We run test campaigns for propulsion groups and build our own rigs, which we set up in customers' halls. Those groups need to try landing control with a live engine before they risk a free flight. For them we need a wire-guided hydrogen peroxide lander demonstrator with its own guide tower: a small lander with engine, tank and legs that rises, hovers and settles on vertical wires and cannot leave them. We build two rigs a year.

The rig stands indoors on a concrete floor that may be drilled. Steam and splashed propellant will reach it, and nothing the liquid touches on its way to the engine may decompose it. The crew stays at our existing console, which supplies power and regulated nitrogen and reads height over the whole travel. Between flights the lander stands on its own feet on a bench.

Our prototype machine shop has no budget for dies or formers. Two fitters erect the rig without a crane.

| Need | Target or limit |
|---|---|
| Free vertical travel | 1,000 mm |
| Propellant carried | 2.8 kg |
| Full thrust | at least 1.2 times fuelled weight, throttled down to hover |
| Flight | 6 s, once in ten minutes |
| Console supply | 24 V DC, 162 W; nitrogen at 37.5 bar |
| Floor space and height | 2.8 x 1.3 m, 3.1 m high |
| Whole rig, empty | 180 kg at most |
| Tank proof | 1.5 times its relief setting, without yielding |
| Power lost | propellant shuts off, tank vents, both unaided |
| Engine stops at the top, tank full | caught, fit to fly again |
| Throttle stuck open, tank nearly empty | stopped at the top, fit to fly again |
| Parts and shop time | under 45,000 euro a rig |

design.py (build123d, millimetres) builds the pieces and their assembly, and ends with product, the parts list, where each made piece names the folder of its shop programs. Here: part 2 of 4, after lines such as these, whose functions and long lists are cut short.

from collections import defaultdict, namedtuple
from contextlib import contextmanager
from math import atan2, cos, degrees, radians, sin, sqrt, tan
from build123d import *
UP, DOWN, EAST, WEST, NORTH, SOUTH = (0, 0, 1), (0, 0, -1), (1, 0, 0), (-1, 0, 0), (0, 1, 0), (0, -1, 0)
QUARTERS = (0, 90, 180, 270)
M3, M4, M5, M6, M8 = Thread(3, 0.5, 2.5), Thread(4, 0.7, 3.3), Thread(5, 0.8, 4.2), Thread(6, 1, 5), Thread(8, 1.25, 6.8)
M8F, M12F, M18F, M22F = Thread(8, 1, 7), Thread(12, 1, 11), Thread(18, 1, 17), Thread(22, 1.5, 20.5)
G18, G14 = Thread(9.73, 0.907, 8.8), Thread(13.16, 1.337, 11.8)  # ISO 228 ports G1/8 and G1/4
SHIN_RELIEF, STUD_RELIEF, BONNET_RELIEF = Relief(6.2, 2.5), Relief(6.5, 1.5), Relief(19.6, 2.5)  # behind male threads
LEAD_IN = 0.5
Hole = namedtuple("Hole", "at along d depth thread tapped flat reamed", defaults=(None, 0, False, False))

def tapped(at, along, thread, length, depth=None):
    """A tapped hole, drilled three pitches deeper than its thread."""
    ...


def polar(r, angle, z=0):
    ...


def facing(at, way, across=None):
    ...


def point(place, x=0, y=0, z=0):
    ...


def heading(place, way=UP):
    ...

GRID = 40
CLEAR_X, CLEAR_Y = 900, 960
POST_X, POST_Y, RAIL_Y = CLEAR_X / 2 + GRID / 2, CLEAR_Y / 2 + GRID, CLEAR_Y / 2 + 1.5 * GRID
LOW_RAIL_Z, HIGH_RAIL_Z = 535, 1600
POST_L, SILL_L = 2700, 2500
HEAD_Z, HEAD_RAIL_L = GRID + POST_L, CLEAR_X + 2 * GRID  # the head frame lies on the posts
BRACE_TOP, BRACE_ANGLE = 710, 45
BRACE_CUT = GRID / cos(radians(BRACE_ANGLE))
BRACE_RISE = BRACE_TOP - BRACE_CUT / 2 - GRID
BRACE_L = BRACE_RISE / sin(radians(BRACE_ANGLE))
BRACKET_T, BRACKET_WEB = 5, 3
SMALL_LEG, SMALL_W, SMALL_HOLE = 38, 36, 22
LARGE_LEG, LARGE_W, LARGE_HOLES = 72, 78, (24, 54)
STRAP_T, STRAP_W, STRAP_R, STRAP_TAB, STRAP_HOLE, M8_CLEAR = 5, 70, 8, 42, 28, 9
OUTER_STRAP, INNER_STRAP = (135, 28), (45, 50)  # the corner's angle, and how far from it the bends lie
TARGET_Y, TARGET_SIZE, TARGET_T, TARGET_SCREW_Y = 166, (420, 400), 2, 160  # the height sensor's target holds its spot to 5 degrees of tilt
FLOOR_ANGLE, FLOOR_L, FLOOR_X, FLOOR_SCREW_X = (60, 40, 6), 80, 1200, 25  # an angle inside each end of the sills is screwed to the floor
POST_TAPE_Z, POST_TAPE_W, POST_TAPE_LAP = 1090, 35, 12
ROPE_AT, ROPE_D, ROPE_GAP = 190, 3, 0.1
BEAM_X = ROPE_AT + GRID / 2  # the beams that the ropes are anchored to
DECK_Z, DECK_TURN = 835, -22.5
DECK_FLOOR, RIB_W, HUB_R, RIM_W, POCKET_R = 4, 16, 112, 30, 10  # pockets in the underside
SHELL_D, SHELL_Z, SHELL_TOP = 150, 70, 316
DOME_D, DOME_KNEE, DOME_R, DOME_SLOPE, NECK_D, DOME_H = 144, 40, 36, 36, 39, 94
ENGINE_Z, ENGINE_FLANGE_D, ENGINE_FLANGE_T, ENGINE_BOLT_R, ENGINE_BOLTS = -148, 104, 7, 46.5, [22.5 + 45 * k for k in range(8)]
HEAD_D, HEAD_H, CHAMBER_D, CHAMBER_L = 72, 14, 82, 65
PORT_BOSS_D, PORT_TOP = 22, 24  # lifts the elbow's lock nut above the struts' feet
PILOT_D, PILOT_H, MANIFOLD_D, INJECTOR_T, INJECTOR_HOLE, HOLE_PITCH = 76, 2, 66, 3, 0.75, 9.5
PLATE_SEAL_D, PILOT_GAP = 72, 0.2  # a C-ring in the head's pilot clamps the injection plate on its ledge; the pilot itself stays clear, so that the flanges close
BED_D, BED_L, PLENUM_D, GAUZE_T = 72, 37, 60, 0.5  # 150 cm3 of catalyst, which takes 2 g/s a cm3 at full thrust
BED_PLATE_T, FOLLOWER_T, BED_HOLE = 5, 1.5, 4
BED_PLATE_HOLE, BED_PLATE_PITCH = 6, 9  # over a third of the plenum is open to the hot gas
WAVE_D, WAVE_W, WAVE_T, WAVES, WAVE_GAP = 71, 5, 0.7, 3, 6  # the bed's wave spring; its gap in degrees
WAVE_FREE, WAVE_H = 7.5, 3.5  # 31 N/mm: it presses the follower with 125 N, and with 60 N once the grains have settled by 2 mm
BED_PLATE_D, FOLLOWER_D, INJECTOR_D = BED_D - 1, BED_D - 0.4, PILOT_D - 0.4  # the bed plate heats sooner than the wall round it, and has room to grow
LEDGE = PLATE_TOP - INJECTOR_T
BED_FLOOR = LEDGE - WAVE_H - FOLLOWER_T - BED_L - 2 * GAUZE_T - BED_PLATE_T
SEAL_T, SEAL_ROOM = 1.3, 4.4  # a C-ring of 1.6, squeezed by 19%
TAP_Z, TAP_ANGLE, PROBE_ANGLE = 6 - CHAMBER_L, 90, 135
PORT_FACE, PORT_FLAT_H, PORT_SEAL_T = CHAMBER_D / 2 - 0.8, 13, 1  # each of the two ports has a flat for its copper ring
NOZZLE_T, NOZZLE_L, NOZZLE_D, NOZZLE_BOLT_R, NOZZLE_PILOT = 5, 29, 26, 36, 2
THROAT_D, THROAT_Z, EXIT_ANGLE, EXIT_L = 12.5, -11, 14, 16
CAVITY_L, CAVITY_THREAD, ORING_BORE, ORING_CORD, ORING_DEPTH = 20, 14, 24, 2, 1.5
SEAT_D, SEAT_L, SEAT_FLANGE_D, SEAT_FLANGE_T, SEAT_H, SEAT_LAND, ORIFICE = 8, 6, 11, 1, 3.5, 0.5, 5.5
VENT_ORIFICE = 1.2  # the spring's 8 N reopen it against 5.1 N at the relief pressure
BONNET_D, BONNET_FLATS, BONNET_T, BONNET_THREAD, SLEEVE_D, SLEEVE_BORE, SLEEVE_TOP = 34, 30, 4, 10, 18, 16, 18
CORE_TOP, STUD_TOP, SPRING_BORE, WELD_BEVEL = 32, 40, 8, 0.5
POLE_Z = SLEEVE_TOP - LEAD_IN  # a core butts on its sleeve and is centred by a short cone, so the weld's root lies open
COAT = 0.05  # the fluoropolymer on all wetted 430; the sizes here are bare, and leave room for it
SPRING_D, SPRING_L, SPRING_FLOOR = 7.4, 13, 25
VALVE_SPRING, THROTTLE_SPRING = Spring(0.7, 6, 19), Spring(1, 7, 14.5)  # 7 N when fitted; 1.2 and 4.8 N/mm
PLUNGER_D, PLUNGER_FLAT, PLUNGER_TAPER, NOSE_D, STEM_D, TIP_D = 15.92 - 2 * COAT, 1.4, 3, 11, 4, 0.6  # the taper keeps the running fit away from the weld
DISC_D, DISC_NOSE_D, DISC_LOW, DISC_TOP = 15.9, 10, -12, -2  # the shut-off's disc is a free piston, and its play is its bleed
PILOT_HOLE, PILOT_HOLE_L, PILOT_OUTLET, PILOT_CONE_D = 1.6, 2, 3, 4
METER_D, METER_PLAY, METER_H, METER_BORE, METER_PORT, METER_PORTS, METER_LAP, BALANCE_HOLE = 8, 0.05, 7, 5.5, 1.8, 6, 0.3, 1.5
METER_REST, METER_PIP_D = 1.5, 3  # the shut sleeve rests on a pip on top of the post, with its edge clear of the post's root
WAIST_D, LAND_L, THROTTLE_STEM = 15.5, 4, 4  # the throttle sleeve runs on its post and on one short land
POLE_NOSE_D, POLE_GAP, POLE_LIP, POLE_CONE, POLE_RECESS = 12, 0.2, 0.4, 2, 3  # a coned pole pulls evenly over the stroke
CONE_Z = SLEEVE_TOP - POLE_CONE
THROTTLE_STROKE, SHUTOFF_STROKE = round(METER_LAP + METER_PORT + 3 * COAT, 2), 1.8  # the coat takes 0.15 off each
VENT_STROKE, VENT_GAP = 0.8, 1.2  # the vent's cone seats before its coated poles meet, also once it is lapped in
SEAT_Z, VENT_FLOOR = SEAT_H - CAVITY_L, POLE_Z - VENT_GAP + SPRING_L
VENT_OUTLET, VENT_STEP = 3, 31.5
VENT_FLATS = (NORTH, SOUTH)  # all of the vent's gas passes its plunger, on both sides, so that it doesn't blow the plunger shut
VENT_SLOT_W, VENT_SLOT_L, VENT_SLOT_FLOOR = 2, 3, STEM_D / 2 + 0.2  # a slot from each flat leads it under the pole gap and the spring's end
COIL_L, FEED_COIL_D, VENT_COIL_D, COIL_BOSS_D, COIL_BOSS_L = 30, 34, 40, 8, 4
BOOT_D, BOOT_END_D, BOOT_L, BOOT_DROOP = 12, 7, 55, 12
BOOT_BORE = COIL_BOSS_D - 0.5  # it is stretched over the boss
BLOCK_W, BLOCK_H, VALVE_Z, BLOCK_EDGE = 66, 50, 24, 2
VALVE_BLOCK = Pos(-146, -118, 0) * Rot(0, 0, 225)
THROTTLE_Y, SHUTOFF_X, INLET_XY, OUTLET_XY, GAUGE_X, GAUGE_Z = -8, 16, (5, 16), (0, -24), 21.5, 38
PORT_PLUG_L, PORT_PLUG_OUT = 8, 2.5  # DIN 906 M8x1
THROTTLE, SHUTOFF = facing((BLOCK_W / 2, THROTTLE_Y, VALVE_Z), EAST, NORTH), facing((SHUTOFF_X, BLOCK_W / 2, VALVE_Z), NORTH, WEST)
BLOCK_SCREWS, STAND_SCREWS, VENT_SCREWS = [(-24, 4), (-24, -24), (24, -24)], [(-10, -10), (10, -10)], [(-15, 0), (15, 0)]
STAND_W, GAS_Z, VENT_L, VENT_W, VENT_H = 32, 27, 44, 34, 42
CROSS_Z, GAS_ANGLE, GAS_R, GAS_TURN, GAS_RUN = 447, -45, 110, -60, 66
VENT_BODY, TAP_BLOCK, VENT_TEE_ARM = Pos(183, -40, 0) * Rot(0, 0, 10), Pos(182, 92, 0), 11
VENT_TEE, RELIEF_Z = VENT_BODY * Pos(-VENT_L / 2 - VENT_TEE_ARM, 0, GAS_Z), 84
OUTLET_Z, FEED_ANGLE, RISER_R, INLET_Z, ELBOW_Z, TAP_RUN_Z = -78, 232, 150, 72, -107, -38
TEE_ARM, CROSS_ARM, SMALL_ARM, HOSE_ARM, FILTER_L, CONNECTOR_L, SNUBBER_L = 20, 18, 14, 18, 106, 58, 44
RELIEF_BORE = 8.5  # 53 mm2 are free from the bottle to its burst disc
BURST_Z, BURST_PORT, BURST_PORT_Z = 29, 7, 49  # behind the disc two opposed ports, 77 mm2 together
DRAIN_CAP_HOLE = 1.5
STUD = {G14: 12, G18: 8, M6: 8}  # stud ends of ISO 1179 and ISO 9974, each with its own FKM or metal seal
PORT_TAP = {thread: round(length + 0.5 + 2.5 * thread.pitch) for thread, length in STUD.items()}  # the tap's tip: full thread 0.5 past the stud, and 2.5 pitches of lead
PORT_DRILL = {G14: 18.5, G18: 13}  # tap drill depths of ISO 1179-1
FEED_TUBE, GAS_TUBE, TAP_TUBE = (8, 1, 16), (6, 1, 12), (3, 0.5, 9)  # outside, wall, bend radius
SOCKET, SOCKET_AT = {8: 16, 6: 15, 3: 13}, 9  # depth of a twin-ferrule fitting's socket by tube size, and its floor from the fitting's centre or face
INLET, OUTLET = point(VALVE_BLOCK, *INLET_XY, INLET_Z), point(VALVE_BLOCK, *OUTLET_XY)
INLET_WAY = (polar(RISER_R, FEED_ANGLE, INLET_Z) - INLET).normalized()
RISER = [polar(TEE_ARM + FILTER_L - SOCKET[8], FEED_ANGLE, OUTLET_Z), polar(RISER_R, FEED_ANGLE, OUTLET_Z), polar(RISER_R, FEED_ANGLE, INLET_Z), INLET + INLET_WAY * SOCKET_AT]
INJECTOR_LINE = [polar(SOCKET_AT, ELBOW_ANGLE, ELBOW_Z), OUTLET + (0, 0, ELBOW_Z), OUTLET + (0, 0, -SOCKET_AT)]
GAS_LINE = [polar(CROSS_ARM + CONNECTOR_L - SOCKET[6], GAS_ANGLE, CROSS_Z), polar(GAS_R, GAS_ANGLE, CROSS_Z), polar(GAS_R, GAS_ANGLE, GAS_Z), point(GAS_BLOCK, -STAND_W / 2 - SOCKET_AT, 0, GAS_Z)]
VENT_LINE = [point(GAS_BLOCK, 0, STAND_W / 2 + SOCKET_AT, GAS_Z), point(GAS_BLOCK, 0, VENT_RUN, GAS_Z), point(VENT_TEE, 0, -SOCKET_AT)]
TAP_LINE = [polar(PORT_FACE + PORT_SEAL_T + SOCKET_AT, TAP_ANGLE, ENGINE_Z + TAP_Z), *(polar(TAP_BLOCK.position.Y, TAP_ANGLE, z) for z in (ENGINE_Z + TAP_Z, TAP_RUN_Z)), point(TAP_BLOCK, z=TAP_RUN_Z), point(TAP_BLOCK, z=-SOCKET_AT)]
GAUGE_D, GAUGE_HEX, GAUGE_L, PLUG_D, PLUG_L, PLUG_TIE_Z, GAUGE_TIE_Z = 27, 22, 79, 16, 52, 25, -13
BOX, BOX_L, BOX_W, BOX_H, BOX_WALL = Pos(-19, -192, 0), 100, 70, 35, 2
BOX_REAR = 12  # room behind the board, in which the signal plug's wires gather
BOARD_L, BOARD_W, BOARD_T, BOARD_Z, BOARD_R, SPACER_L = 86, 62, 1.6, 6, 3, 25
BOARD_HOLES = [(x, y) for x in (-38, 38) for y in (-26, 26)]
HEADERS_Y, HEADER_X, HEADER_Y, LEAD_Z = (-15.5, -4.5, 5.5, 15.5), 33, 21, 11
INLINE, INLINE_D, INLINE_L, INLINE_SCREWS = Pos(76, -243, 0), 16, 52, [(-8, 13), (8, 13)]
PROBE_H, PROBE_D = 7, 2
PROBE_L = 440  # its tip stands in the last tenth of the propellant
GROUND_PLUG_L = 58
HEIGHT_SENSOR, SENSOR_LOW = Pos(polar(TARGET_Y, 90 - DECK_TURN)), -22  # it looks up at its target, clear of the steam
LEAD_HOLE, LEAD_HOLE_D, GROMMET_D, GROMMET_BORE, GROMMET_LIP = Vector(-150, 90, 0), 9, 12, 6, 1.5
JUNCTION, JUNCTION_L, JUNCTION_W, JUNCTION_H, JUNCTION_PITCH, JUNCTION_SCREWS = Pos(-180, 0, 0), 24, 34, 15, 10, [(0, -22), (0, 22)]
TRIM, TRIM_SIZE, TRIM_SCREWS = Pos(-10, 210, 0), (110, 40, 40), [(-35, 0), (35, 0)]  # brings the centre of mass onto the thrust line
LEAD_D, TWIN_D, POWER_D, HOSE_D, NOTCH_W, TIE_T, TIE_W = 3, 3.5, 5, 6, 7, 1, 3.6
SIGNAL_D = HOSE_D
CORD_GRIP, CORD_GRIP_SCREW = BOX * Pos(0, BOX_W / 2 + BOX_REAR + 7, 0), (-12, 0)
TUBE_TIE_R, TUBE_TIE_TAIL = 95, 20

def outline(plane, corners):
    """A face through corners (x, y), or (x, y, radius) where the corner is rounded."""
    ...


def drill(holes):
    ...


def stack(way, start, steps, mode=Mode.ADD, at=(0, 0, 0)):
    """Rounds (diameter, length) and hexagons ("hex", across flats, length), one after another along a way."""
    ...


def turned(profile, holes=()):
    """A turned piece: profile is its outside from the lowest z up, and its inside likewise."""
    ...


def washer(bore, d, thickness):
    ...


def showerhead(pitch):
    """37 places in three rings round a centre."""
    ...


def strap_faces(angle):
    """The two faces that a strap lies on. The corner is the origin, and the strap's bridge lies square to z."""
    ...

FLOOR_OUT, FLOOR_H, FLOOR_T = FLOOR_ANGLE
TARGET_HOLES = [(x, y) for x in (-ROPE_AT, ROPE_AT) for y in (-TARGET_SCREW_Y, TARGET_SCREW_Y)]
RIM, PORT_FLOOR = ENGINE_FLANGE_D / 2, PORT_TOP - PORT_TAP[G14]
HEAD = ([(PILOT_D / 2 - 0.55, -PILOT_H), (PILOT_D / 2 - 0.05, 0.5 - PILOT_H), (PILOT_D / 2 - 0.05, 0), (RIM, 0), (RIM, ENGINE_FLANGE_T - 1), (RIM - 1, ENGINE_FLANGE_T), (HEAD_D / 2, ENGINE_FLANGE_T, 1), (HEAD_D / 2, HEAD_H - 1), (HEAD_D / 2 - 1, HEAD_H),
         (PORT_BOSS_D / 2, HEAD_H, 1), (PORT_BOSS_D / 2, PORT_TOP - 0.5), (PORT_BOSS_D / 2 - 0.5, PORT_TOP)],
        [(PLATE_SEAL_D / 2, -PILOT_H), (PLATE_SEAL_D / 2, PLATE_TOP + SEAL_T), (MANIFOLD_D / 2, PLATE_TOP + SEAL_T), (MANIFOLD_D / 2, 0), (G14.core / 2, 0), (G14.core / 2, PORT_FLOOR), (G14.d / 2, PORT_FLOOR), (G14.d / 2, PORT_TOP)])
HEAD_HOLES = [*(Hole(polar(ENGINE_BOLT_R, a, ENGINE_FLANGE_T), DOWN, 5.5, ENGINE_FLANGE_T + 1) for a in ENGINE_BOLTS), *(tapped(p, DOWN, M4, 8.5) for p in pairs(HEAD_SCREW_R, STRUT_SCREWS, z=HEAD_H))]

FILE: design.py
CHAMBER = ([(CHAMBER_D / 2 - 0.5, -CHAMBER_L), (CHAMBER_D / 2, 0.5 - CHAMBER_L), (CHAMBER_D / 2, -ENGINE_FLANGE_T, 1), (RIM - 1, -ENGINE_FLANGE_T), (RIM, 1 - ENGINE_FLANGE_T), (RIM, 0)],
           [((PLENUM_D + SEAL_ROOM) / 2, -CHAMBER_L), ((PLENUM_D + SEAL_ROOM) / 2, SEAL_T - CHAMBER_L), (PLENUM_D / 2, SEAL_T - CHAMBER_L), (PLENUM_D / 2, BED_FLOOR), (BED_D / 2, BED_FLOOR),
            (BED_D / 2, LEDGE - LEAD_IN), (BED_D / 2 + LEAD_IN, LEDGE), (PILOT_D / 2, LEDGE), (PILOT_D / 2, -SEAL_T), ((PILOT_D + SEAL_ROOM) / 2, -SEAL_T), ((PILOT_D + SEAL_ROOM) / 2, 0)])
CHAMBER_PORTS = [facing(polar(PORT_FACE, a, TAP_Z), polar(1, a), UP) for a in (TAP_ANGLE, PROBE_ANGLE)]
CHAMBER_HOLES = [*(Hole(polar(ENGINE_BOLT_R, a), DOWN, 5.5, ENGINE_FLANGE_T + 1) for a in ENGINE_BOLTS), *(tapped(polar(NOZZLE_BOLT_R, a, -CHAMBER_L), UP, M5, 7, 8.5) for a in ENGINE_BOLTS),
                 *(tapped(port.position, heading(port, DOWN), M6, PORT_FACE - PLENUM_D / 2 + 2.5 * M6.pitch, 15) for port in CHAMBER_PORTS)]
EXIT_R = THROAT_D / 2 + EXIT_L * tan(radians(EXIT_ANGLE))
NOZZLE = ([(NOZZLE_D / 2 - 0.5, -NOZZLE_L), (NOZZLE_D / 2, 0.5 - NOZZLE_L), (NOZZLE_D / 2, -17, 6), (26, -NOZZLE_T), (CHAMBER_D / 2 - 0.5, -NOZZLE_T), (CHAMBER_D / 2, 0.5 - NOZZLE_T), (CHAMBER_D / 2, 0), (PLENUM_D / 2 - 0.05, 0), (PLENUM_D / 2 - 0.05, NOZZLE_PILOT - 0.5), (PLENUM_D / 2 - 0.55, NOZZLE_PILOT)],
          [(EXIT_R, -NOZZLE_L), (THROAT_D / 2, EXIT_L - NOZZLE_L), (THROAT_D / 2, THROAT_Z, 4), (THROAT_D / 2 + NOZZLE_PILOT - THROAT_Z, NOZZLE_PILOT)])
NOZZLE_HOLES = [Hole(polar(NOZZLE_BOLT_R, a), DOWN, 5.5, NOZZLE_T + 1) for a in ENGINE_BOLTS]


def make_injector_head():
    return turned(HEAD, HEAD_HOLES)


def make_chamber():
    with BuildPart() as piece:
        add(turned(CHAMBER, CHAMBER_HOLES))
        for angle in (TAP_ANGLE, PROBE_ANGLE):
            with Locations(Rot(0, 0, angle) * Pos(PORT_FACE, 0, -CHAMBER_L)):
                Box(5, CHAMBER_D / 2, 2 * PORT_FLAT_H, align=(Align.MIN, Align.CENTER, Align.CENTER), mode=Mode.SUBTRACT)
    return piece.part


def make_nozzle():
    return turned(NOZZLE, NOZZLE_HOLES)


def perforated(d, thickness, hole, pitch=HOLE_PITCH):
    with BuildPart() as piece:
        with BuildSketch():
            Circle(d / 2)
            with Locations(*showerhead(pitch)):
                Circle(hole / 2, mode=Mode.SUBTRACT)
        extrude(amount=thickness)
    return piece.part


def make_injection_plate():
    return perforated(INJECTOR_D, INJECTOR_T, INJECTOR_HOLE)


def make_bed_plate():
    return perforated(BED_PLATE_D, BED_PLATE_T, BED_PLATE_HOLE, BED_PLATE_PITCH)


def make_follower():
    return perforated(FOLLOWER_D, FOLLOWER_T, BED_HOLE)


def make_bed_spring():
    """One turn of flat wire at its working height, with the gap on a slope between two crests."""
    rise, start, steps = (WAVE_H - WAVE_T) / 2, 90 / WAVES + WAVE_GAP / 2, 16 * WAVES
    with BuildPart() as piece:
        for angle in (start + k * (360 - WAVE_GAP) / steps for k in range(steps + 1)):
            with BuildSketch(Plane(polar((WAVE_D - WAVE_W) / 2, angle, WAVE_H / 2 + rise * cos(radians(WAVES * angle))), x_dir=polar(1, angle), z_dir=polar(1, angle + 90))):
                Rectangle(WAVE_W, WAVE_T)
        loft()
    return piece.part


def make_gauze():
    return perforated(BED_D - 0.2, GAUZE_T, BED_HOLE)


def make_catalyst():
    return perforated(BED_D - 0.2, BED_L, BED_HOLE)


def ring(middle, cord):
    with BuildPart() as piece:
        Torus(middle / 2, cord / 2)
    return piece.part


def make_head_seal():
    return ring(PILOT_D + SEAL_ROOM - SEAL_T, SEAL_T)


def make_plate_seal():
    return ring(PLATE_SEAL_D - SEAL_T, SEAL_T)


def make_nozzle_seal():
    return ring(PLENUM_D + SEAL_ROOM - SEAL_T, SEAL_T)


# ======== Valves

def cavity(place, seat=True):
    """The cartridge's cavity: O-ring recess, thread, and the reamed hole for the seat."""
    way = heading(place, DOWN)
    holes = [Hole(place.position, way, ORING_BORE + 2 * ORING_CORD, ORING_DEPTH, flat=True), Hole(place.position, way, M22F.core, CAVITY_L, M22F, CAVITY_THREAD, True)]
    return holes + [Hole(point(place, z=-CAVITY_L), way, SEAT_D, SEAT_L + 1, flat=True, reamed=True)] * seat


def stud_port(at, along, thread, flat=False):
    return Hole(at, along, thread.core, PORT_DRILL[thread], thread, PORT_TAP[thread], flat)


def fixings(spots):
    return [tapped((*xy, 0), UP, M5, 9.5) for xy in spots]


FACE = BLOCK_W / 2
VALVE_BLOCK_HOLES = [
    stud_port((*INLET_XY, BLOCK_H), DOWN, G14), Hole((*INLET_XY, BLOCK_H), DOWN, 6, BLOCK_H - VALVE_Z + 3),
    *cavity(SHUTOFF), Hole(point(SHUTOFF, z=-CAVITY_L), SOUTH, ORIFICE, 13),
    *cavity(THROTTLE), Hole(point(THROTTLE, z=-CAVITY_L), WEST, METER_BORE, FACE - CAVITY_L - OUTLET_XY[0]),
    tapped((OUTLET_XY[0], -FACE, VALVE_Z), NORTH, M8F, PORT_PLUG_L - 1, FACE + THROTTLE_Y + 2),
    stud_port((*OUTLET_XY, 0), UP, G14, flat=True), Hole((*OUTLET_XY, 0), UP, 6, GAUGE_Z + 2),
    tapped((FACE, OUTLET_XY[1], GAUGE_Z), WEST, M8F, PORT_PLUG_L - 1, FACE - OUTLET_XY[0]), stud_port((GAUGE_X, OUTLET_XY[1], BLOCK_H), DOWN, G18),
    *fixings(BLOCK_SCREWS)]
GAUGE_PORT = [stud_port((0, 0, BLOCK_H), DOWN, G14), *fixings(STAND_SCREWS)]
GAS_BLOCK_HOLES = [*GAUGE_PORT, Hole((0, 0, BLOCK_H), DOWN, 5, BLOCK_H - GAS_Z + 2), *(h for w in (EAST, SOUTH) for at in [Vector(w) * (-STAND_W / 2) + (0, 0, GAS_Z)] for h in (stud_port(at, w, G18), Hole(at, w, 4, STAND_W / 2)))]
TAP_BLOCK_HOLES = [*GAUGE_PORT, tapped((0, 0, 0), UP, M6, PORT_TAP[M6], BLOCK_H - 10)]
VENT_BODY_HOLES = [*cavity(Pos(0, 0, VENT_H), seat=False), *fixings(VENT_SCREWS), *(tapped(Vector(w) * (-VENT_L / 2) + (0, 0, GAS_Z), w, G18, VENT_L / 2 - 8, VENT_L / 2 - 6) for w in (EAST, WEST))]  # its two ports are tapped right through into the cavity


def block(length, width, height, holes):
    with BuildPart() as piece:
        with BuildSketch():
            RectangleRounded(length, width, BLOCK_EDGE)
        extrude(amount=height)
        drill(holes)
    return piece.part


def make_valve_block():
    return block(BLOCK_W, BLOCK_W, BLOCK_H, VALVE_BLOCK_HOLES)


def make_gas_block():
    return block(STAND_W, STAND_W, BLOCK_H, GAS_BLOCK_HOLES)


def make_tap_block():
    return block(STAND_W, STAND_W, BLOCK_H, TAP_BLOCK_HOLES)


def make_vent_body():
    return block(VENT_L, VENT_W, VENT_H, VENT_BODY_HOLES)


SHANK = [(SEAT_D / 2 - 0.3, -SEAT_L), (SEAT_D / 2 + 0.02, 0.8 - SEAT_L), (SEAT_D / 2 + 0.02, 0), (SEAT_FLANGE_D / 2, 0), (SEAT_FLANGE_D / 2, SEAT_FLANGE_T)]
SEAT = ([*SHANK, (ORIFICE / 2 + SEAT_LAND, SEAT_H)], [(ORIFICE / 2, -SEAT_L), (ORIFICE / 2, SEAT_H)])
NOSE_TOP = -BONNET_THREAD - 1
METER_R, METER_PORT_Z = (METER_D - METER_PLAY) / 2, METER_REST + METER_LAP + METER_PORT / 2
METER_POST = ([*SHANK, (METER_R, SEAT_FLANGE_T), (METER_R, METER_H - LEAD_IN), (METER_R - LEAD_IN, METER_H), (METER_PIP_D / 2, METER_H), (METER_PIP_D / 2, CAVITY_L + NOSE_TOP)], [])
METER_BORE_TOP = METER_PORT_Z + 1.7
METER_HOLES = [Hole(polar(METER_R, a, METER_PORT_Z), polar(-1, a), METER_PORT, 2) for a in range(0, 360, 360 // METER_PORTS)]
BONNET = ([(M22F.d / 2 - 1.1, -BONNET_THREAD), (M22F.d / 2, 1.1 - BONNET_THREAD), (M22F.d / 2, -BONNET_RELIEF.width), (BONNET_RELIEF.d / 2, -BONNET_RELIEF.width), (BONNET_RELIEF.d / 2, 0), (BONNET_D / 2, 0), (BONNET_D / 2, BONNET_T), (SLEEVE_D / 2, BONNET_T), (SLEEVE_D / 2, SLEEVE_TOP - WELD_BEVEL), (SLEEVE_D / 2 - WELD_BEVEL, SLEEVE_TOP)],
          [(SLEEVE_BORE / 2 + 0.4, -BONNET_THREAD), (SLEEVE_BORE / 2, 0.8 - BONNET_THREAD), (SLEEVE_BORE / 2, SLEEVE_TOP)])
CORE_OUTSIDE = [(SLEEVE_BORE / 2 - LEAD_IN, POLE_Z), (SLEEVE_BORE / 2, SLEEVE_TOP), (SLEEVE_D / 2 - WELD_BEVEL, SLEEVE_TOP), (SLEEVE_D / 2, SLEEVE_TOP + WELD_BEVEL), (SLEEVE_D / 2, CORE_TOP - 0.5), (SLEEVE_D / 2 - 0.5, CORE_TOP),
                (STUD_RELIEF.d / 2, CORE_TOP), (STUD_RELIEF.d / 2, CORE_TOP + STUD_RELIEF.width), (M8F.d / 2, CORE_TOP + STUD_RELIEF.width), (M8F.d / 2, STUD_TOP - 0.8), (M8F.d / 2 - 0.8, STUD_TOP)]
SHUTOFF_CORE = (CORE_OUTSIDE, [(SPRING_BORE / 2, POLE_Z), (SPRING_BORE / 2, SPRING_FLOOR), (0, SPRING_FLOOR), (0, STUD_TOP)])
VENT_CORE = (CORE_OUTSIDE, [(SPRING_BORE / 2, POLE_Z), (SPRING_BORE / 2, VENT_FLOOR), (VENT_ORIFICE / 2, VENT_FLOOR), (VENT_ORIFICE / 2, VENT_STEP), (VENT_OUTLET / 2, VENT_STEP), (VENT_OUTLET / 2, STUD_TOP)])
THROTTLE_FLOOR, POLE_BORE_R = CONE_Z + SPRING_L, POLE_NOSE_D / 2 + POLE_GAP
THROTTLE_CORE = ([(POLE_BORE_R + POLE_LIP, CONE_Z), *CORE_OUTSIDE[1:]],
                 [(POLE_BORE_R, CONE_Z), (POLE_BORE_R, CONE_Z + POLE_RECESS), (SPRING_BORE / 2, CONE_Z + POLE_RECESS), (SPRING_BORE / 2, THROTTLE_FLOOR), (0, THROTTLE_FLOOR), (0, STUD_TOP)])
SPRING_Z = SPRING_FLOOR - SPRING_L


def plunger_side(low, gap):
    return [(PLUNGER_D / 2 - 0.5, low), (PLUNGER_D / 2, low + 0.5), (PLUNGER_D / 2, POLE_Z - gap - PLUNGER_TAPER), (PLUNGER_D / 2 - 0.15, POLE_Z - gap - 0.2), (PLUNGER_D / 2 - 0.35, POLE_Z - gap)]


METER_EDGE, LAND_TOP, STEM_TOP = METER_REST - CAVITY_L, CONE_Z - POLE_RECESS, THROTTLE_FLOOR - THROTTLE_STROKE
LAND_Z, SLEEVE_R = LAND_TOP - LAND_L, METER_D / 2 + COAT
THROTTLE_SLEEVE = ([(SLEEVE_R + 0.35, METER_EDGE), (NOSE_D / 2, METER_EDGE + 2), (NOSE_D / 2, NOSE_TOP), (WAIST_D / 2 - 0.5, NOSE_TOP), (WAIST_D / 2, NOSE_TOP + 0.5), (WAIST_D / 2, LAND_Z - 1), (PLUNGER_D / 2, LAND_Z), (PLUNGER_D / 2, LAND_TOP - 0.5),
                    (PLUNGER_D / 2 - 0.5, LAND_TOP), (POLE_NOSE_D / 2, LAND_TOP), (POLE_NOSE_D / 2, CONE_Z), (THROTTLE_STEM / 2, CONE_Z), (THROTTLE_STEM / 2, STEM_TOP - 1), (THROTTLE_STEM / 2 - 1, STEM_TOP)],
                   [(SLEEVE_R, METER_EDGE), (SLEEVE_R, NOSE_TOP), (0, NOSE_TOP), (0, STEM_TOP)])
BALANCE_HOLES = [Hole((NOSE_D / 2, 0, NOSE_TOP - 1.2), WEST, BALANCE_HOLE, 3)]
PILOT_TIP, PILOT_ROOT = (DISC_TOP + (d - PILOT_HOLE) / 2 for d in (TIP_D, PILOT_CONE_D))
SHUTOFF_PLUNGER = ([(TIP_D / 2, PILOT_TIP), (PILOT_CONE_D / 2, PILOT_ROOT), *plunger_side(PILOT_ROOT, SHUTOFF_STROKE)], [(0, PILOT_TIP), (0, SPRING_Z), (SPRING_BORE / 2, SPRING_Z), (SPRING_BORE / 2, POLE_Z - SHUTOFF_STROKE)])
VENT_CONE = VENT_FLOOR - VENT_STROKE + VENT_ORIFICE / 2
VENT_PLUNGER = ([(NOSE_D / 2 - 0.5, -CAVITY_L), (NOSE_D / 2, 0.5 - CAVITY_L), (NOSE_D / 2, NOSE_TOP), *plunger_side(NOSE_TOP, VENT_GAP), (STEM_D / 2, POLE_Z - VENT_GAP), *((d / 2, VENT_CONE - d / 2) for d in (STEM_D, TIP_D))], [])
SEAT_DISC = ([(DISC_NOSE_D / 2 - LEAD_IN, SEAT_Z), (DISC_NOSE_D / 2, SEAT_Z + LEAD_IN), (DISC_NOSE_D / 2, DISC_LOW), (DISC_D / 2 - LEAD_IN, DISC_LOW), (DISC_D / 2, DISC_LOW + LEAD_IN), (DISC_D / 2, DISC_TOP - LEAD_IN), (DISC_D / 2 - LEAD_IN, DISC_TOP)],
             [(PILOT_OUTLET / 2, SEAT_Z), (PILOT_OUTLET / 2, DISC_TOP - PILOT_HOLE_L), (PILOT_HOLE / 2, DISC_TOP - PILOT_HOLE_L), (PILOT_HOLE / 2, DISC_TOP)])


def make_valve_seat():
    return turned(SEAT)


def make_metering_post():
    """The liquid flows in through its side ports and out through its foot; the sleeve's edge uncovers the ports."""
    return turned(METER_POST, [Hole((0, 0, -SEAT_L), UP, METER_BORE, SEAT_L + METER_BORE_TOP), *METER_HOLES])


def make_bonnet():
    """Thread, spanner flats and the sealed guide sleeve in one piece."""
    with BuildPart() as piece:
        add(turned(BONNET))
        Box(BONNET_FLATS, 2 * BONNET_D, 4 * SLEEVE_TOP, mode=Mode.INTERSECT)
    return piece.part


def make_throttle_core():
    return turned(THROTTLE_CORE)


def make_shutoff_core():
    return turned(SHUTOFF_CORE)


def make_vent_core():
    return turned(VENT_CORE)


def plunger(section, holes=(), flats=(NORTH,)):
    """A flat lets liquid and gas past."""
    with BuildPart() as piece:
        add(turned(section, holes))
        for way in map(Vector, flats):
            split(bisect_by=Plane(way * (PLUNGER_D / 2 - PLUNGER_FLAT), z_dir=-way))
    return piece.part


def make_throttle_sleeve():
    """The feed pressure stands on both its ends, so that coil current and spring alone set its lift."""
    return plunger(THROTTLE_SLEEVE, BALANCE_HOLES)


def make_shutoff_plunger():
    """Its cone shuts the pilot hole in the seat disc."""
    return plunger(SHUTOFF_PLUNGER)


def make_vent_plunger():
    """Its cone is ground, and lapped into the core's orifice."""
    with BuildPart() as piece:
        add(plunger(VENT_PLUNGER, flats=VENT_FLATS))
        for way in VENT_FLATS:
            with BuildSketch(Plane((0, 0, POLE_Z - VENT_GAP), x_dir=UP, z_dir=way).offset(VENT_SLOT_FLOOR)):
                SlotOverall(2 * VENT_SLOT_L, VENT_SLOT_W)
            extrude(amount=PLUNGER_D / 2, mode=Mode.SUBTRACT)
    return piece.part


def make_seat_disc():
    """Feed pressure bleeds past it and holds it on the seat; once the pilot hole drains the room above it, the same pressure lifts it."""
    return turned(SEAT_DISC)


def make_valve_spring():
    return washer(SPRING_D - 2 * VALVE_SPRING.wire, SPRING_D, SPRING_L)


def make_throttle_spring():
    return washer(SPRING_D - 2 * THROTTLE_SPRING.wire, SPRING_D, SPRING_L)


def coil(d):
    """Its lead leaves a boss on the +x side."""
    with BuildPart() as piece:
        add(turned(([(d / 2, 0, 1), (d / 2, COIL_L, 2)], [(SLEEVE_D / 2 + 0.15, 0), (SLEEVE_D / 2 + 0.15, CORE_TOP - BONNET_T + 0.3), (4.25, CORE_TOP - BONNET_T + 0.3), (4.25, COIL_L)])))
        stack(EAST, d / 2 - 2, [(COIL_BOSS_D, COIL_BOSS_L + 2)], at=(0, 0, COIL_L / 2))
    return piece.part


def make_feed_coil():
    return coil(FEED_COIL_D)


def make_vent_coil():
    return coil(VENT_COIL_D)


def make_coil_boot():
    return turned(([(BOOT_D / 2, 0), (BOOT_D / 2, BOOT_L / 2), (BOOT_END_D / 2, BOOT_L)], [(BOOT_BORE / 2, 0), (BOOT_BORE / 2, COIL_BOSS_L), (LEAD_D / 2 + 0.2, COIL_BOSS_L), (LEAD_D / 2 + 0.2, BOOT_L)]))


# ======== Tubes and fittings

def tube(corners, size):
    d, wall, radius = size
    with BuildPart() as piece:
        with BuildLine() as path:
            FilletPolyline(*[c - corners[0] for c in corners], radius=radius)
        with BuildSketch(Plane((0, 0, 0), z_dir=corners[1] - corners[0])):
            Circle(d / 2)
            Circle(d / 2 - wall, mode=Mode.SUBTRACT)
        sweep(path=path.wire())
    return piece.part


def make_riser_tube():
    return tube(RISER, FEED_TUBE)


def make_injector_tube():
    return tube(INJECTOR_LINE, FEED_TUBE)


def make_gas_tube():
    return tube(GAS_LINE, GAS_TUBE)


def make_vent_tube():
    return tube(VENT_LINE, GAS_TUBE)


def make_tap_tube():
    return tube(TAP_LINE, TAP_TUBE)


# An arm of a fitting: its way from the origin, its outside, and its end: a male or female thread, a tube's socket, a hose, or shut.
Arm = namedtuple("Arm", "way steps end size", defaults=("shut", None))
NUT = {8: 16, 6: 14, 3: 11}


def reach(arm):
    return sum(step[-1] for step in arm.steps)


def socket_arm(way, d, before=None):
    return Arm(way, [*(before or [(d + 4, SOCKET_AT)]), ("hex", NUT[d], SOCKET[d] - 2), (NUT[d] - 2, 2)], "socket", d)


def stud(thread):
    return Arm(DOWN, [], "male", thread)

FITTINGS = {  # bore, body cube, arms
    "Top cross": (RELIEF_BORE, 18, [Arm(DOWN, [(14, CROSS_Z - SHELL_TOP - DOME_H - 16), ("hex", 17, 16)], "male", G14), *(Arm(w, [(17.5, CROSS_ARM)], "female", G14) for w in (EAST, WEST)), Arm(UP, [(13.5, SMALL_ARM)], "female", G18)]),
    "Bottle connector": (4, 0, [stud(G14), socket_arm(UP, 6, [("hex", 17, 8), (12, 8), ("hex", 16, 17), (11, CONNECTOR_L - SOCKET[6] - 33)])]),
    "Burst disc": (RELIEF_BORE, 0, [stud(G14), Arm(UP, [("hex", 17, 8), (13, 6), ("hex", 18, 20), (13, 8), (14, 14)])]),
    "Outlet tee": (7, 18, [Arm(UP, [(14, SHELL_Z - DOME_H - OUTLET_Z - 8), ("hex", 19, 8)], "male", G14), *(Arm(w, [(17.5, TEE_ARM)], "female", G14) for w in (EAST, WEST))]),
    "Feed filter": (6, 0, [stud(G14), socket_arm(UP, 8, [("hex", 17, 8), (13, 16), ("hex", 22, 14), (21, 32), ("hex", 22, 14), (12, FILTER_L - SOCKET[8] - 84)])]),
    "Drain valve": (5, 0, [stud(G14), Arm(UP, [("hex", 17, 8), (13, 20), ("hex", 19, 26), (12, 14), ("hex", 17, 20)])]),
    "Inlet tee": (6, 14, [Arm(DOWN, [(12, INLET_Z - BLOCK_H - 8), ("hex", 17, 8)], "male", G14), socket_arm(EAST, 8), Arm(UP, [(12, TEE_ARM - 10), ("hex", 16, 10)], "female", G18)]),
    "Outlet connector": (6, 0, [stud(G14), socket_arm(UP, 8, [("hex", 17, 7), (12, SOCKET_AT - 7)])]),
    "Injector elbow": (6, 14, [Arm(DOWN, [(12, ELBOW_Z - ENGINE_Z - PORT_TOP - 8), ("hex", 17, 8)], "male", G14), socket_arm(EAST, 8)]),
    "Gas connector": (4, 0, [stud(G18), socket_arm(UP, 6, [("hex", 14, 6), (10, SOCKET_AT - 6)])]),
    "Tap connector": (2, 0, [stud(M6), socket_arm(UP, 3, [("hex", 10, 6), (7, SOCKET_AT - 6)])]),
    "Vent tee": (4, 14, [Arm(EAST, [(13, VENT_TEE_ARM)], "male", G18), socket_arm(SOUTH, 6), Arm(UP, [(13.5, SMALL_ARM)], "female", G18)]),
    "Relief tee": (4, 14, [Arm(DOWN, [(10, RELIEF_Z - GAS_Z - SMALL_ARM - 30), ("hex", 12, 10), (9, 12), ("hex", 13, 8)], "male", G18), *(Arm(w, [(13.5, SMALL_ARM)], "female", G18) for w in (WEST, UP))]),
    "Relief valve": (3, 0, [stud(G18), Arm(UP, [("hex", 14, 7), (12, 9), ("hex", 12, 7)])]),
    "Bleed valve": (3, 0, [stud(G18), Arm(UP, [("hex", 14, 6), (9, 5)])]),
    "Gas filter": (4, 0, [stud(G18), Arm(UP, [("hex", 14, 8), (11, 6), ("hex", 15, 16)], "female", G18)]),
    "Charge coupling": (4, 0, [stud(G18), Arm(UP, [("hex", 14, 6), (10, 5), (15, 8), ("hex", 14, 9)], "female", G18)]),
    "Hose elbow": (4, 12, [Arm(WEST, [(10, HOSE_ARM - 6), ("hex", 14, 6)], "male", G18), Arm(DOWN, [(8, 9), (9, 12)], "hose")]),
    "Snubber": (3, 0, [stud(G18), Arm(UP, [("hex", 14, 10), (14, 14), ("hex", 18, SNUBBER_L - 24)], "female", G14)]),
}


def fitting(name):
    bore, cube, arms = FITTINGS[name]
    with BuildPart() as piece:
        if cube:
            Box(cube, cube, cube)
        for arm in arms:
            steps = [(*step[:-1], step[-1] - cube / 2 * (k == 0)) for k, step in enumerate(arm.steps)]
            stack(arm.way, cube / 2, steps + ([(arm.size.d, STUD[arm.size])] if arm.end == "male" else []))
        if cube:
            Box(bore + 0.5, bore + 0.5, bore + 0.5, mode=Mode.SUBTRACT)
        for arm in arms:
            end = reach(arm) + (STUD[arm.size] if arm.end == "male" else 0)
            mouth = [(arm.size, SOCKET[arm.size])] if arm.end == "socket" else [(arm.size.d, STUD[arm.size] + 0.5)] if arm.end == "female" else []
            stack(arm.way, 0, [(bore, end / 2 if arm.end == "shut" else end)], Mode.SUBTRACT)
            stack(arm.way, end - sum(length for _, length in mouth), mouth, Mode.SUBTRACT)
    return piece.part


def make_drain_valve():
    """Its cap is vented, so that no peroxide is shut in between seat and cap."""
    with BuildPart() as piece:
        add(fitting("Drain valve"))
        stack(EAST, 6, [(8, 10), (12, 8)], at=(0, 0, 78))
        stack(EAST, 16, [(DRAIN_CAP_HOLE, 8)], Mode.SUBTRACT, at=(0, 0, 78))
    return piece.part


def make_burst_disc():
    """Its cap is locked with the two ports level: their jets cancel, and leave sideways above all else on the lander."""
    with BuildPart() as piece:
        add(fitting("Burst disc"))
        stack(UP, BURST_Z, [(RELIEF_BORE, BURST_PORT_Z + RELIEF_BORE / 2 - BURST_Z)], Mode.SUBTRACT)
        stack(NORTH, -RELIEF_BORE, [(BURST_PORT, 2 * RELIEF_BORE)], Mode.SUBTRACT, at=(0, 0, BURST_PORT_Z))
    return piece.part


def make_nitrogen_valve():
    """Its coil lies on the floor, and its nipple and socket face the console. Its spring shuts the way between the two bores."""
    with BuildPart() as piece:
        stack(UP, 0, [(9, 12), (22, 30), (9, GROUND_PLUG_L - 42)])
        stack(SOUTH, 0, [(18, 14), (30, 40)], at=(0, 0, 27))
        stack(DOWN, 10, [(12, 12)], at=(0, -34, 27))
        for start, length in ((0, 22), (32, GROUND_PLUG_L - 32)):
            stack(UP, start, [(4, length)], Mode.SUBTRACT)
    return piece.part


def plug(thread, length):
    with BuildPart() as piece:
        stack(DOWN, 0, [(thread.d, length)])
        stack(DOWN, 0, [("hex", thread.d / 2, length / 2)], Mode.SUBTRACT)
    return piece.part


# ======== Sensors and electrics

def make_transducer():
    with BuildPart() as piece:
        stack(UP, -STUD[G14], [(G14.d, STUD[G14]), (18, 7), ("hex", 20, GAUGE_HEX - 7)])
        grooves = [c for z in (33, 49) for c in ((GAUGE_D / 2, z), (GAUGE_D / 2 - 0.6, z), (GAUGE_D / 2 - 0.6, z + 3), (GAUGE_D / 2, z + 3))]
        add(turned(([(GAUGE_D / 2 - 2, GAUGE_HEX), (GAUGE_D / 2, GAUGE_HEX + 2), *grooves, (GAUGE_D / 2, GAUGE_L - 1.5), (GAUGE_D / 2 - 1.5, GAUGE_L), (M12F.d / 2, GAUGE_L), (M12F.d / 2, GAUGE_L + 8)], [])))
        stack(UP, -STUD[G14], [(3, 20)], Mode.SUBTRACT)
    return piece.part


def make_sensor_plug():
    r = PLUG_D / 2
    return turned(([(r + 1, 0), (r + 1, 11), (r, 12), (r, 29), (r - 2.5, 33), (r - 2.5, 41), (3.5, 43), (3, PLUG_L)], [(M12F.d / 2, 0), (M12F.d / 2, 9), (0, 9), (0, PLUG_L)]))


def make_thermocouple():
    with BuildPart() as piece:
        stack(UP, -26, [(1.5, 26 - STUD[M6]), (M6.d, STUD[M6]), ("hex", 10, 6), (5, 10)])
    return piece.part


def make_bottle_probe():
    with BuildPart() as piece:
        stack(UP, -PROBE_L, [(PROBE_D, PROBE_L - STUD[G18]), (G18.d, STUD[G18]), ("hex", 12, 4), (7, PROBE_H - 4)])
    return piece.part


def make_height_sensor():
    with BuildPart() as piece:
        stack(UP, SENSOR_LOW, [(8, 8), (M18F.d, -SENSOR_LOW - 8), ("hex", 24, 4), (M18F.d, 34)])
        stack(UP, 37, [(14, 1)], Mode.SUBTRACT)
    return piece.part


def make_grommet():
    low, high = -DECK_FLOOR - GROMMET_LIP, GROMMET_LIP
    return turned(([(GROMMET_D / 2, low, 1), (GROMMET_D / 2, -DECK_FLOOR), (LEAD_HOLE_D / 2, -DECK_FLOOR), (LEAD_HOLE_D / 2, 0), (GROMMET_D / 2, 0), (GROMMET_D / 2, high, 1)], [(GROMMET_BORE / 2, low), (GROMMET_BORE / 2, high)]))


TRIM_HOLES = fixings(TRIM_SCREWS)


def make_trim_weight():
    with BuildPart() as piece:
        Box(*TRIM_SIZE, align=(Align.CENTER, Align.CENTER, Align.MIN))
        drill(TRIM_HOLES)
    return piece.part


def make_driver_board():
    with BuildPart() as piece:
        with BuildSketch():
            RectangleRounded(BOARD_L, BOARD_W, BOARD_R)
            with Locations(*BOARD_HOLES):
                Circle(1.6, mode=Mode.SUBTRACT)
        extrude(amount=BOARD_T)
    return piece.part


COVER_SEAT = BOARD_Z + BOARD_T + SPACER_L


def make_board_cover():
    """Open below; the leads pass through notches, so that it lifts off with all of them plugged in."""
    with BuildPart() as piece:
        with BuildSketch(Plane.XY.offset(0.3)):
            with Locations((0, BOX_REAR / 2)):
                RectangleRounded(BOX_L, BOX_W + BOX_REAR, 4)
        extrude(amount=BOX_H - 0.3)
        fillet(piece.edges().group_by(Axis.Z)[-1], 1.5)
        with BuildSketch():
            with Locations((0, BOX_REAR / 2)):
                RectangleRounded(BOX_L - 2 * BOX_WALL, BOX_W + BOX_REAR - 2 * BOX_WALL, 2)
        extrude(amount=COVER_SEAT, mode=Mode.SUBTRACT)
        with BuildSketch(Plane.YZ):
            with Locations(*[(y, 0) for y in HEADERS_Y]):
                SlotCenterToCenter(2 * LEAD_Z, NOTCH_W, rotation=90)
        extrude(amount=BOX_L, both=True, mode=Mode.SUBTRACT)
        with BuildSketch(Plane.XZ):
            SlotCenterToCenter(2 * LEAD_Z, SIGNAL_D + 2, rotation=90)
        extrude(amount=-BOX_W, mode=Mode.SUBTRACT)
        drill([Hole((*xy, BOX_H), DOWN, 3.5, 4) for xy in BOARD_HOLES])
    return piece.part


def spacer(length, stud_length):
    with BuildPart() as piece:
        stack(UP, -stud_length, [(M3.d, stud_length), ("hex", 5.5, length)])
        stack(DOWN, -length, [(M3.d, 5)], Mode.SUBTRACT)
    return piece.part


def make_inline_socket():
    with BuildPart() as piece:
        stack(EAST, -INLINE_L / 2 + 12, [(INLINE_D, INLINE_L - 24)], at=(0, 0, LEAD_Z))
        with Locations((0, 5, 0)):
            Box(24, 24, 3.5, align=(Align.CENTER, Align.CENTER, Align.MIN))
        drill([Hole((*xy, 4), DOWN, 3.4, 5) for xy in INLINE_SCREWS])
        for way in (EAST, WEST):
            stack(way, INLINE_L / 2 - 18, [(M12F.d, 6)], Mode.SUBTRACT, at=(0, 0, LEAD_Z))
    return piece.part


def make_sensor_junction():
    """Three sockets toward +x, and the gland of its own cable toward -x."""
    with BuildPart() as piece:
        with BuildSketch():
            RectangleRounded(JUNCTION_L, JUNCTION_W, 2)
        extrude(amount=JUNCTION_H)
        with BuildSketch():
            SlotCenterToCenter(2 * JUNCTION_SCREWS[1][1], 9, rotation=90)
        extrude(amount=3.5)
        for k in (-1, 0, 1):
            stack(EAST, JUNCTION_L / 2, [(8, 6)], at=(0, k * JUNCTION_PITCH, JUNCTION_H / 2))
        stack(WEST, JUNCTION_L / 2, [("hex", 11, 4), (9, 4)], at=(0, 0, JUNCTION_H / 2))
        drill([Hole((*xy, 3.5), DOWN, 3.4, 4) for xy in JUNCTION_SCREWS])
    return piece.part


def make_cord_grip():
    top, foot = LEAD_Z + SIGNAL_D / 2 + 2, CORD_GRIP_SCREW[0] - 4
    with BuildPart() as piece:
        with BuildSketch(Plane.XZ):
            add(outline(Plane.XY, [(foot, 0), (6, 0), (6, top, 5), (-6, top, 5), (-6, 3.5, 1), (foot, 3.5)]))
            with Locations((0, LEAD_Z)):
                Circle(SIGNAL_D / 2 + 0.1, mode=Mode.SUBTRACT)
        extrude(amount=4.5, both=True)
        drill([Hole((*CORD_GRIP_SCREW, 3.5), DOWN, 3.4, 4)])
    return piece.part


def make_cable_plug():
    return turned(([(M12F.d / 2, -5.5), (M12F.d / 2, 0), (8.5, 0), (8.5, 7), (4.5, 12)], []))


def make_ground_plug():
    return turned(([(9, 0), (9, 8), (11, 8), (11, 24), (9, 26), (9, 44), (4.5, GROUND_PLUG_L)], []))


def tie(d, apart, lead):
    """A band round a post of diameter d, and a lead that lies apart from its axis."""
    slope = degrees(atan2(sqrt(apart ** 2 - (d - lead) ** 2 / 4), (d - lead) / 2))
    with BuildPart() as piece:
        with BuildSketch():
            for grow, mode in ((TIE_T, Mode.ADD), (0, Mode.SUBTRACT)):
                big, small = [[polar(r + grow, a) + (x, 0, 0) for a in angles] for x, r, angles in ((0, d / 2, (slope, 180, -slope)), (apart, lead / 2, (-slope, 0, slope)))]
                with BuildLine():
                    ThreePointArc(*big)
                    Line(big[2], small[0])
                    ThreePointArc(*small)
                    Line(small[2], big[0])
                make_face(mode=mode)
            with Locations((-2, d / 2 + 2.4)):
                Rectangle(5, 4.4)
        extrude(amount=TIE_W / 2, both=True)
    return piece.part


def make_tube_tie():
    """A band round the gas tube, with its tail left standing."""
    r = GAS_TUBE[0] / 2
    with BuildPart() as piece:
        with BuildSketch():
            Circle(r + TIE_T)
            with Locations((r + 2.4, 0)):
                Rectangle(4.4, 5)
            Rectangle(TUBE_TIE_TAIL, TIE_T, align=(Align.MIN, Align.CENTER))
            Circle(r, mode=Mode.SUBTRACT)
        extrude(amount=TIE_W / 2, both=True)
    return piece.part


# ======== Standard fasteners

CAP_HEADS = {3: (5.5, 2.5), 4: (7, 3), 5: (8.5, 4), 8: (13, 6)}  # ISO 4762: head diameter, key


def cap_screw(d, length):
    with BuildPart() as piece:
        stack(UP, -length, [(d, length), (CAP_HEADS[d][0], d)])
        stack(DOWN, -d, [("hex", CAP_HEADS[d][1], 0.55 * d)], Mode.SUBTRACT)
    return piece.part


def button_screw(length):
    with BuildPart() as piece:
        add(turned(([(1.5, -length), (1.5, 0), (2.85, 0), (2.85, 0.4), (2.2, 1.15), (1.2, 1.65)], [])))
        stack(DOWN, -1.65, [("hex", 2, 1)], Mode.SUBTRACT)
    return piece.part


def nut(d, flats, height):
    with BuildPart() as piece:
        stack(UP, 0, [("hex", flats, height)])
        stack(UP, 0, [(d, height)], Mode.SUBTRACT)
    return piece.part


# ======== Where each copy stands, in the order of assembly

LANDER = Pos(0, 0, DECK_Z) * Rot(0, 0, DECK_TURN)
FLIP = Rot(180, 0, 0)
places, order, joins, aboard, wires = defaultdict(list), [], [], [], []
benches = [order]


def numbers(vector):
    return [round(c, 4) for c in vector]


def put(piece, spots, way=UP, travel=30, base=Location(), beside=None, **words):
    """Copies of a piece at spots in the frame base. Each comes from the way given in its own frame."""
    names, steps = [], {}
    for spot in spots if isinstance(spots, list) else [spots]:
        places[piece].append(base * spot)
        names.append(f"{piece}-{len(places[piece])}")
        move = dict(words) or {"from": numbers(heading(base * spot, way)), "travel": travel}
        if "path" in move:
            move["path"] = [numbers(heading(base, tuple(leg))) for leg in move["path"]]
        if beside:
            move = {"path": [numbers(Vector(move["from"]) * travel), numbers(Vector(beside) * 120)]}
        steps.setdefault(str(move), {"put": [], **move})["put"].append(names[-1])
    benches[-1].extend(steps.values())
    return names if isinstance(spots, list) else names[0]


def mount(piece, spots, way=UP, travel=30, **words):
    """The same on the lander."""
    names = put(piece, spots, way, travel, LANDER, **words)
    aboard.extend(names if isinstance(spots, list) else [names])
    return names


@contextmanager
def group(name, way, travel, lifted=0):
    """What is put meanwhile is built aside, and then comes from that way; if lifted, it is lowered last by so much."""
    benches.append([])
    yield
    steps = benches.pop()
    move = {"path": [[0, 0, lifted], numbers(Vector(way) * travel)]} if lifted else {"from": numbers(way), "travel": travel}
    benches[-1].extend([{"group": name, "steps": steps}, {"put": ["@" + name], **move}])


def onboard(way):
    return heading(LANDER, tuple(way))


def swaged(tube_name, *fittings):
    joins.extend([tube_name, name, "crimp"] for name in fittings)  # ferrules bite the tube, and their nuts can be undone


def ports(name, place):
    """The frame at the mouth of each of a fitting's arms."""
    return [place * facing(Vector(arm.way) * reach(arm), arm.way) for arm in FITTINGS[name][2]]


def round_deck(place):
    return [Rot(0, 0, a) * place for a in QUARTERS]


def under_deck(spots, z=-DECK_FLOOR):
    return [Pos(p.X, p.Y, z) * FLIP for p in spots]


def fix_block(place, spots):
    mount("Screw M5x12", under_deck([point(place, *xy) for xy in spots]))


# ---- Tower. Each member takes its slot nuts before it is put up; each bracket then takes its screws.
Member = namedtuple("Member", "piece place length way nuts")
SIDES = (-1, 1)
CORNERS = [(sx, sy) for sy in SIDES for sx in SIDES]


def member(piece, at, along, across, length, way):
    return Member(piece, facing(at, along, across), length, way, [])


def bracket(kind, corner, first, second, *members, beside=None):
    """Its legs run from the corner along first, on one member, and along second, on the other. Its screws are brought from beside."""
    holes, columns, nut_name = ((SMALL_HOLE,), (0,), "Slot nut") if kind == "Small bracket" else (LARGE_HOLES, (-GRID / 2, GRID / 2), "Twin slot nut")
    legs = [facing(corner, second, first), facing(corner, first, second)]
    for leg, holder in zip(legs, members):
        holder.nuts.extend((nut_name, leg * Pos(sum(holes) / len(holes), y, 0)) for y in columns)
    return kind, legs[0], (1, 0, 1), [leg * Pos(s, y, BRACKET_T) for leg in legs for s in holes for y in columns], beside


def brace_strap(kind, size, corner, first, second, *members):
    first, second = Vector(first).normalized(), Vector(second).normalized()
    place, seats = facing(corner, first + second, first - second), []
    for face, holder in zip(strap_faces(size[0]), members):
        spots = [place * face * Pos(size[1] + STRAP_HOLE, y, 0) for y in (-GRID / 2, GRID / 2)]
        holder.nuts.extend(("Slot nut", spot) for spot in spots)
        seats += [spot * Pos(0, 0, STRAP_T) for spot in spots]
    return kind, place, UP, seats, None


def floor_angle(x, sy, sill):
    place = facing((x, sy * CLEAR_Y / 2, 0), UP, (-sy, 0, 0))
    spots = [place * facing((s * FLOOR_SCREW_X, 0, GRID / 2), NORTH, EAST) for s in SIDES]
    sill.nuts.extend(("Slot nut", spot) for spot in spots)
    return "Floor angle", place, UP, [spot * Pos(0, 0, FLOOR_T) for spot in spots], None


sills = {sy: member("Sill", (0, sy * POST_Y, GRID / 2), EAST, UP, SILL_L, UP) for sy in SIDES}
cross_sills = {x: member("Cross sill", (x, 0, GRID / 2), NORTH, UP, CLEAR_Y, UP) for s in SIDES for x in (s * POST_X, s * BEAM_X)}
posts = {(sx, sy): member("Post", (sx * POST_X, sy * POST_Y, GRID + POST_L / 2), UP, EAST, POST_L, UP) for sx, sy in CORNERS}
braces = {(sx, sy): member("Brace", (sx * (POST_X + GRID / 2 + BRACE_RISE / 2), sy * POST_Y, GRID + BRACE_RISE / 2), (-sx, 0, 1), (sx, 0, 1), BRACE_L, (sx, 0, 1)) for sx, sy in CORNERS}
rails = {(sy, z): member("Rail", (0, sy * RAIL_Y, z), EAST, UP, CLEAR_X, (0, sy, 0)) for sy, z in ((-1, LOW_RAIL_Z), (1, LOW_RAIL_Z), (1, HIGH_RAIL_Z))}
side_rails = {(sx, z): member("Side rail", (sx * POST_X, 0, z), NORTH, UP, CLEAR_Y, (sx, 0, 0)) for sx in SIDES for z in (HIGH_RAIL_Z, HEAD_Z - GRID / 2)}
head_rails = {sy: member("Head rail", (0, sy * POST_Y, HEAD_Z + GRID / 2), EAST, UP, HEAD_RAIL_L, UP) for sy in SIDES}
beams = {x: member("Cross sill", (x, 0, HEAD_Z + GRID / 2), NORTH, UP, CLEAR_Y, UP) for x in (-BEAM_X, BEAM_X)}
stages = [
    ([*sills.values(), *cross_sills.values()],
     [*(bracket("Small bracket", (x + s * GRID, sy * CLEAR_Y / 2, GRID / 2), (s, 0, 0), (0, -sy, 0), sills[sy], sill) for x, sill in cross_sills.items() for s in SIDES if s * x < POST_X for sy in SIDES),
      *(floor_angle(sx * FLOOR_X, sy, sills[sy]) for sx, sy in CORNERS)]),
    (posts.values(), [bracket("Large bracket", (sx * POST_X + s * GRID / 2, sy * POST_Y, GRID), (s, 0, 0), UP, sills[sy], posts[sx, sy]) for sx, sy in CORNERS for s in SIDES]),
    (braces.values(), [strap_spot for sx, sy in CORNERS for x, y in [(sx * (POST_X + GRID / 2), sy * POST_Y)] for strap_spot in (
        brace_strap("Outer strap", OUTER_STRAP, (x, y, BRACE_TOP), UP, (sx, 0, -1), posts[sx, sy], braces[sx, sy]),
        brace_strap("Outer strap", OUTER_STRAP, (x + sx * (BRACE_TOP - GRID), y, GRID), (sx, 0, 0), (-sx, 0, 1), sills[sy], braces[sx, sy]),
        brace_strap("Inner strap", INNER_STRAP, (x, y, BRACE_TOP - BRACE_CUT), DOWN, (sx, 0, -1), posts[sx, sy], braces[sx, sy]))]),
    ([*rails.values(), *side_rails.values()],
     [*(bracket("Small bracket", (sx * CLEAR_X / 2, sy * RAIL_Y, z + s * GRID / 2), (-sx, 0, 0), (0, 0, s), rail, posts[sx, sy], beside=rail.way) for (sy, z), rail in rails.items() for sx in SIDES for s in SIDES),
      *(bracket("Small bracket", (sx * POST_X, sy * CLEAR_Y / 2, z + s * GRID / 2), (0, -sy, 0), (0, 0, s), rail, posts[sx, sy], beside=rail.way) for (sx, z), rail in side_rails.items() for sy in SIDES for s in SIDES if s < 0 or z == HIGH_RAIL_Z)]),
    (head_rails.values(), [bracket("Large bracket", (sx * CLEAR_X / 2, sy * POST_Y, HEAD_Z), (-sx, 0, 0), DOWN, head_rails[sy], posts[sx, sy], beside=(0, sy, 0)) for sx, sy in CORNERS]),
    (beams.values(), [bracket("Small bracket", (x + s * GRID, sy * CLEAR_Y / 2, HEAD_Z + GRID / 2), (s, 0, 0), (0, -sy, 0), head_rails[sy], beam, beside=UP) for x, beam in beams.items() for s in SIDES for sy in SIDES])]
for sx, sy in CORNERS:
    cross_sills[sx * BEAM_X].nuts.append(("Slot nut", facing((sx * ROPE_AT, sy * ROPE_AT, GRID), UP, NORTH)))
    beams[sx * BEAM_X].nuts.append(("Slot nut", facing((sx * ROPE_AT, sy * ROPE_AT, HEAD_Z), DOWN, NORTH)))
TARGET = Pos(0, TARGET_Y, HEAD_Z + GRID)
for x, y in TARGET_HOLES:
    beams[BEAM_X if x > 0 else -BEAM_X].nuts.append(("Slot nut", facing(point(TARGET, x, y), UP, NORTH)))
for members, connectors in stages:
    for bar in members:
        with group(f"{bar.piece.lower()} {len(places[bar.piece]) + 1}", bar.way, 120):
            put(bar.piece, bar.place)
            along = lambda entry: (entry[1].position - bar.place.position).dot(heading(bar.place))
            for end in SIDES:
                for name in ("Slot nut", "Twin slot nut")[::1 if bar.piece == "Post" else -1]:
                    near = [entry for entry in bar.nuts if entry[0] == name and (along(entry) >= 0) == (end > 0)]
                    if near:
                        put(name, [spot for _, spot in near], path=[heading(bar.place) * end * round(bar.length / 2 + 60 - min(abs(along(entry)) for entry in near))])
    for kind, way, beside in dict.fromkeys((c[0], c[2], c[4]) for c in connectors):
        alike = [c for c in connectors if (c[0], c[4]) == (kind, beside)]
        put(kind, [c[1] for c in alike], way, 40)
        put("Screw M8x16", [seat for c in alike for seat in c[3]], travel=18 if kind == "Inner strap" else 80, beside=beside)  # those inside a brace take a short-arm key
put("Target plate", TARGET)
put("Screw M8x12", [TARGET * Pos(x, y, TARGET_T) for x, y in TARGET_HOLES])
joins.append([put("Post tape", Pos(-POST_X - GRID / 2, -POST_Y - GRID, POST_TAPE_Z), (-1, -1, 0)), "Post-1", "glue"])

# ---- Lander
ENGINE, TOP_CROSS, OUTLET_TEE = Pos(0, 0, ENGINE_Z), Pos(0, 0, CROSS_Z) * Rot(0, 0, GAS_ANGLE), Pos(0, 0, OUTLET_Z) * Rot(0, 0, FEED_ANGLE)
INLET_TEE, RELIEF_TEE, VENT = facing(INLET, UP, INLET_WAY), VENT_TEE * Pos(0, 0, RELIEF_Z - GAS_Z), VENT_BODY * Pos(0, 0, VENT_H) * Rot(0, 0, -90)
Valve = namedtuple("Valve", "place seat plunger core spring coil stroke spring_z coil_turn", defaults=[0])
VALVES = {
    "throttle": Valve(VALVE_BLOCK * THROTTLE, "Metering post", "Throttle sleeve", "Throttle core", "Throttle spring", "Feed coil", THROTTLE_STROKE, CONE_Z, -BOOT_DROOP),
    "shut-off": Valve(VALVE_BLOCK * SHUTOFF, "Valve seat", "Shutoff plunger", "Shutoff core", "Valve spring", "Feed coil", SHUTOFF_STROKE, SPRING_Z),
    "vent": Valve(VENT, None, "Vent plunger", "Vent core", "Valve spring", "Vent coil", VENT_STROKE, POLE_Z - VENT_GAP)}
valve_parts = {}


def coil_place(name):
    return VALVES[name].place * Pos(0, 0, BONNET_T) * Rot(0, 0, VALVES[name].coil_turn)
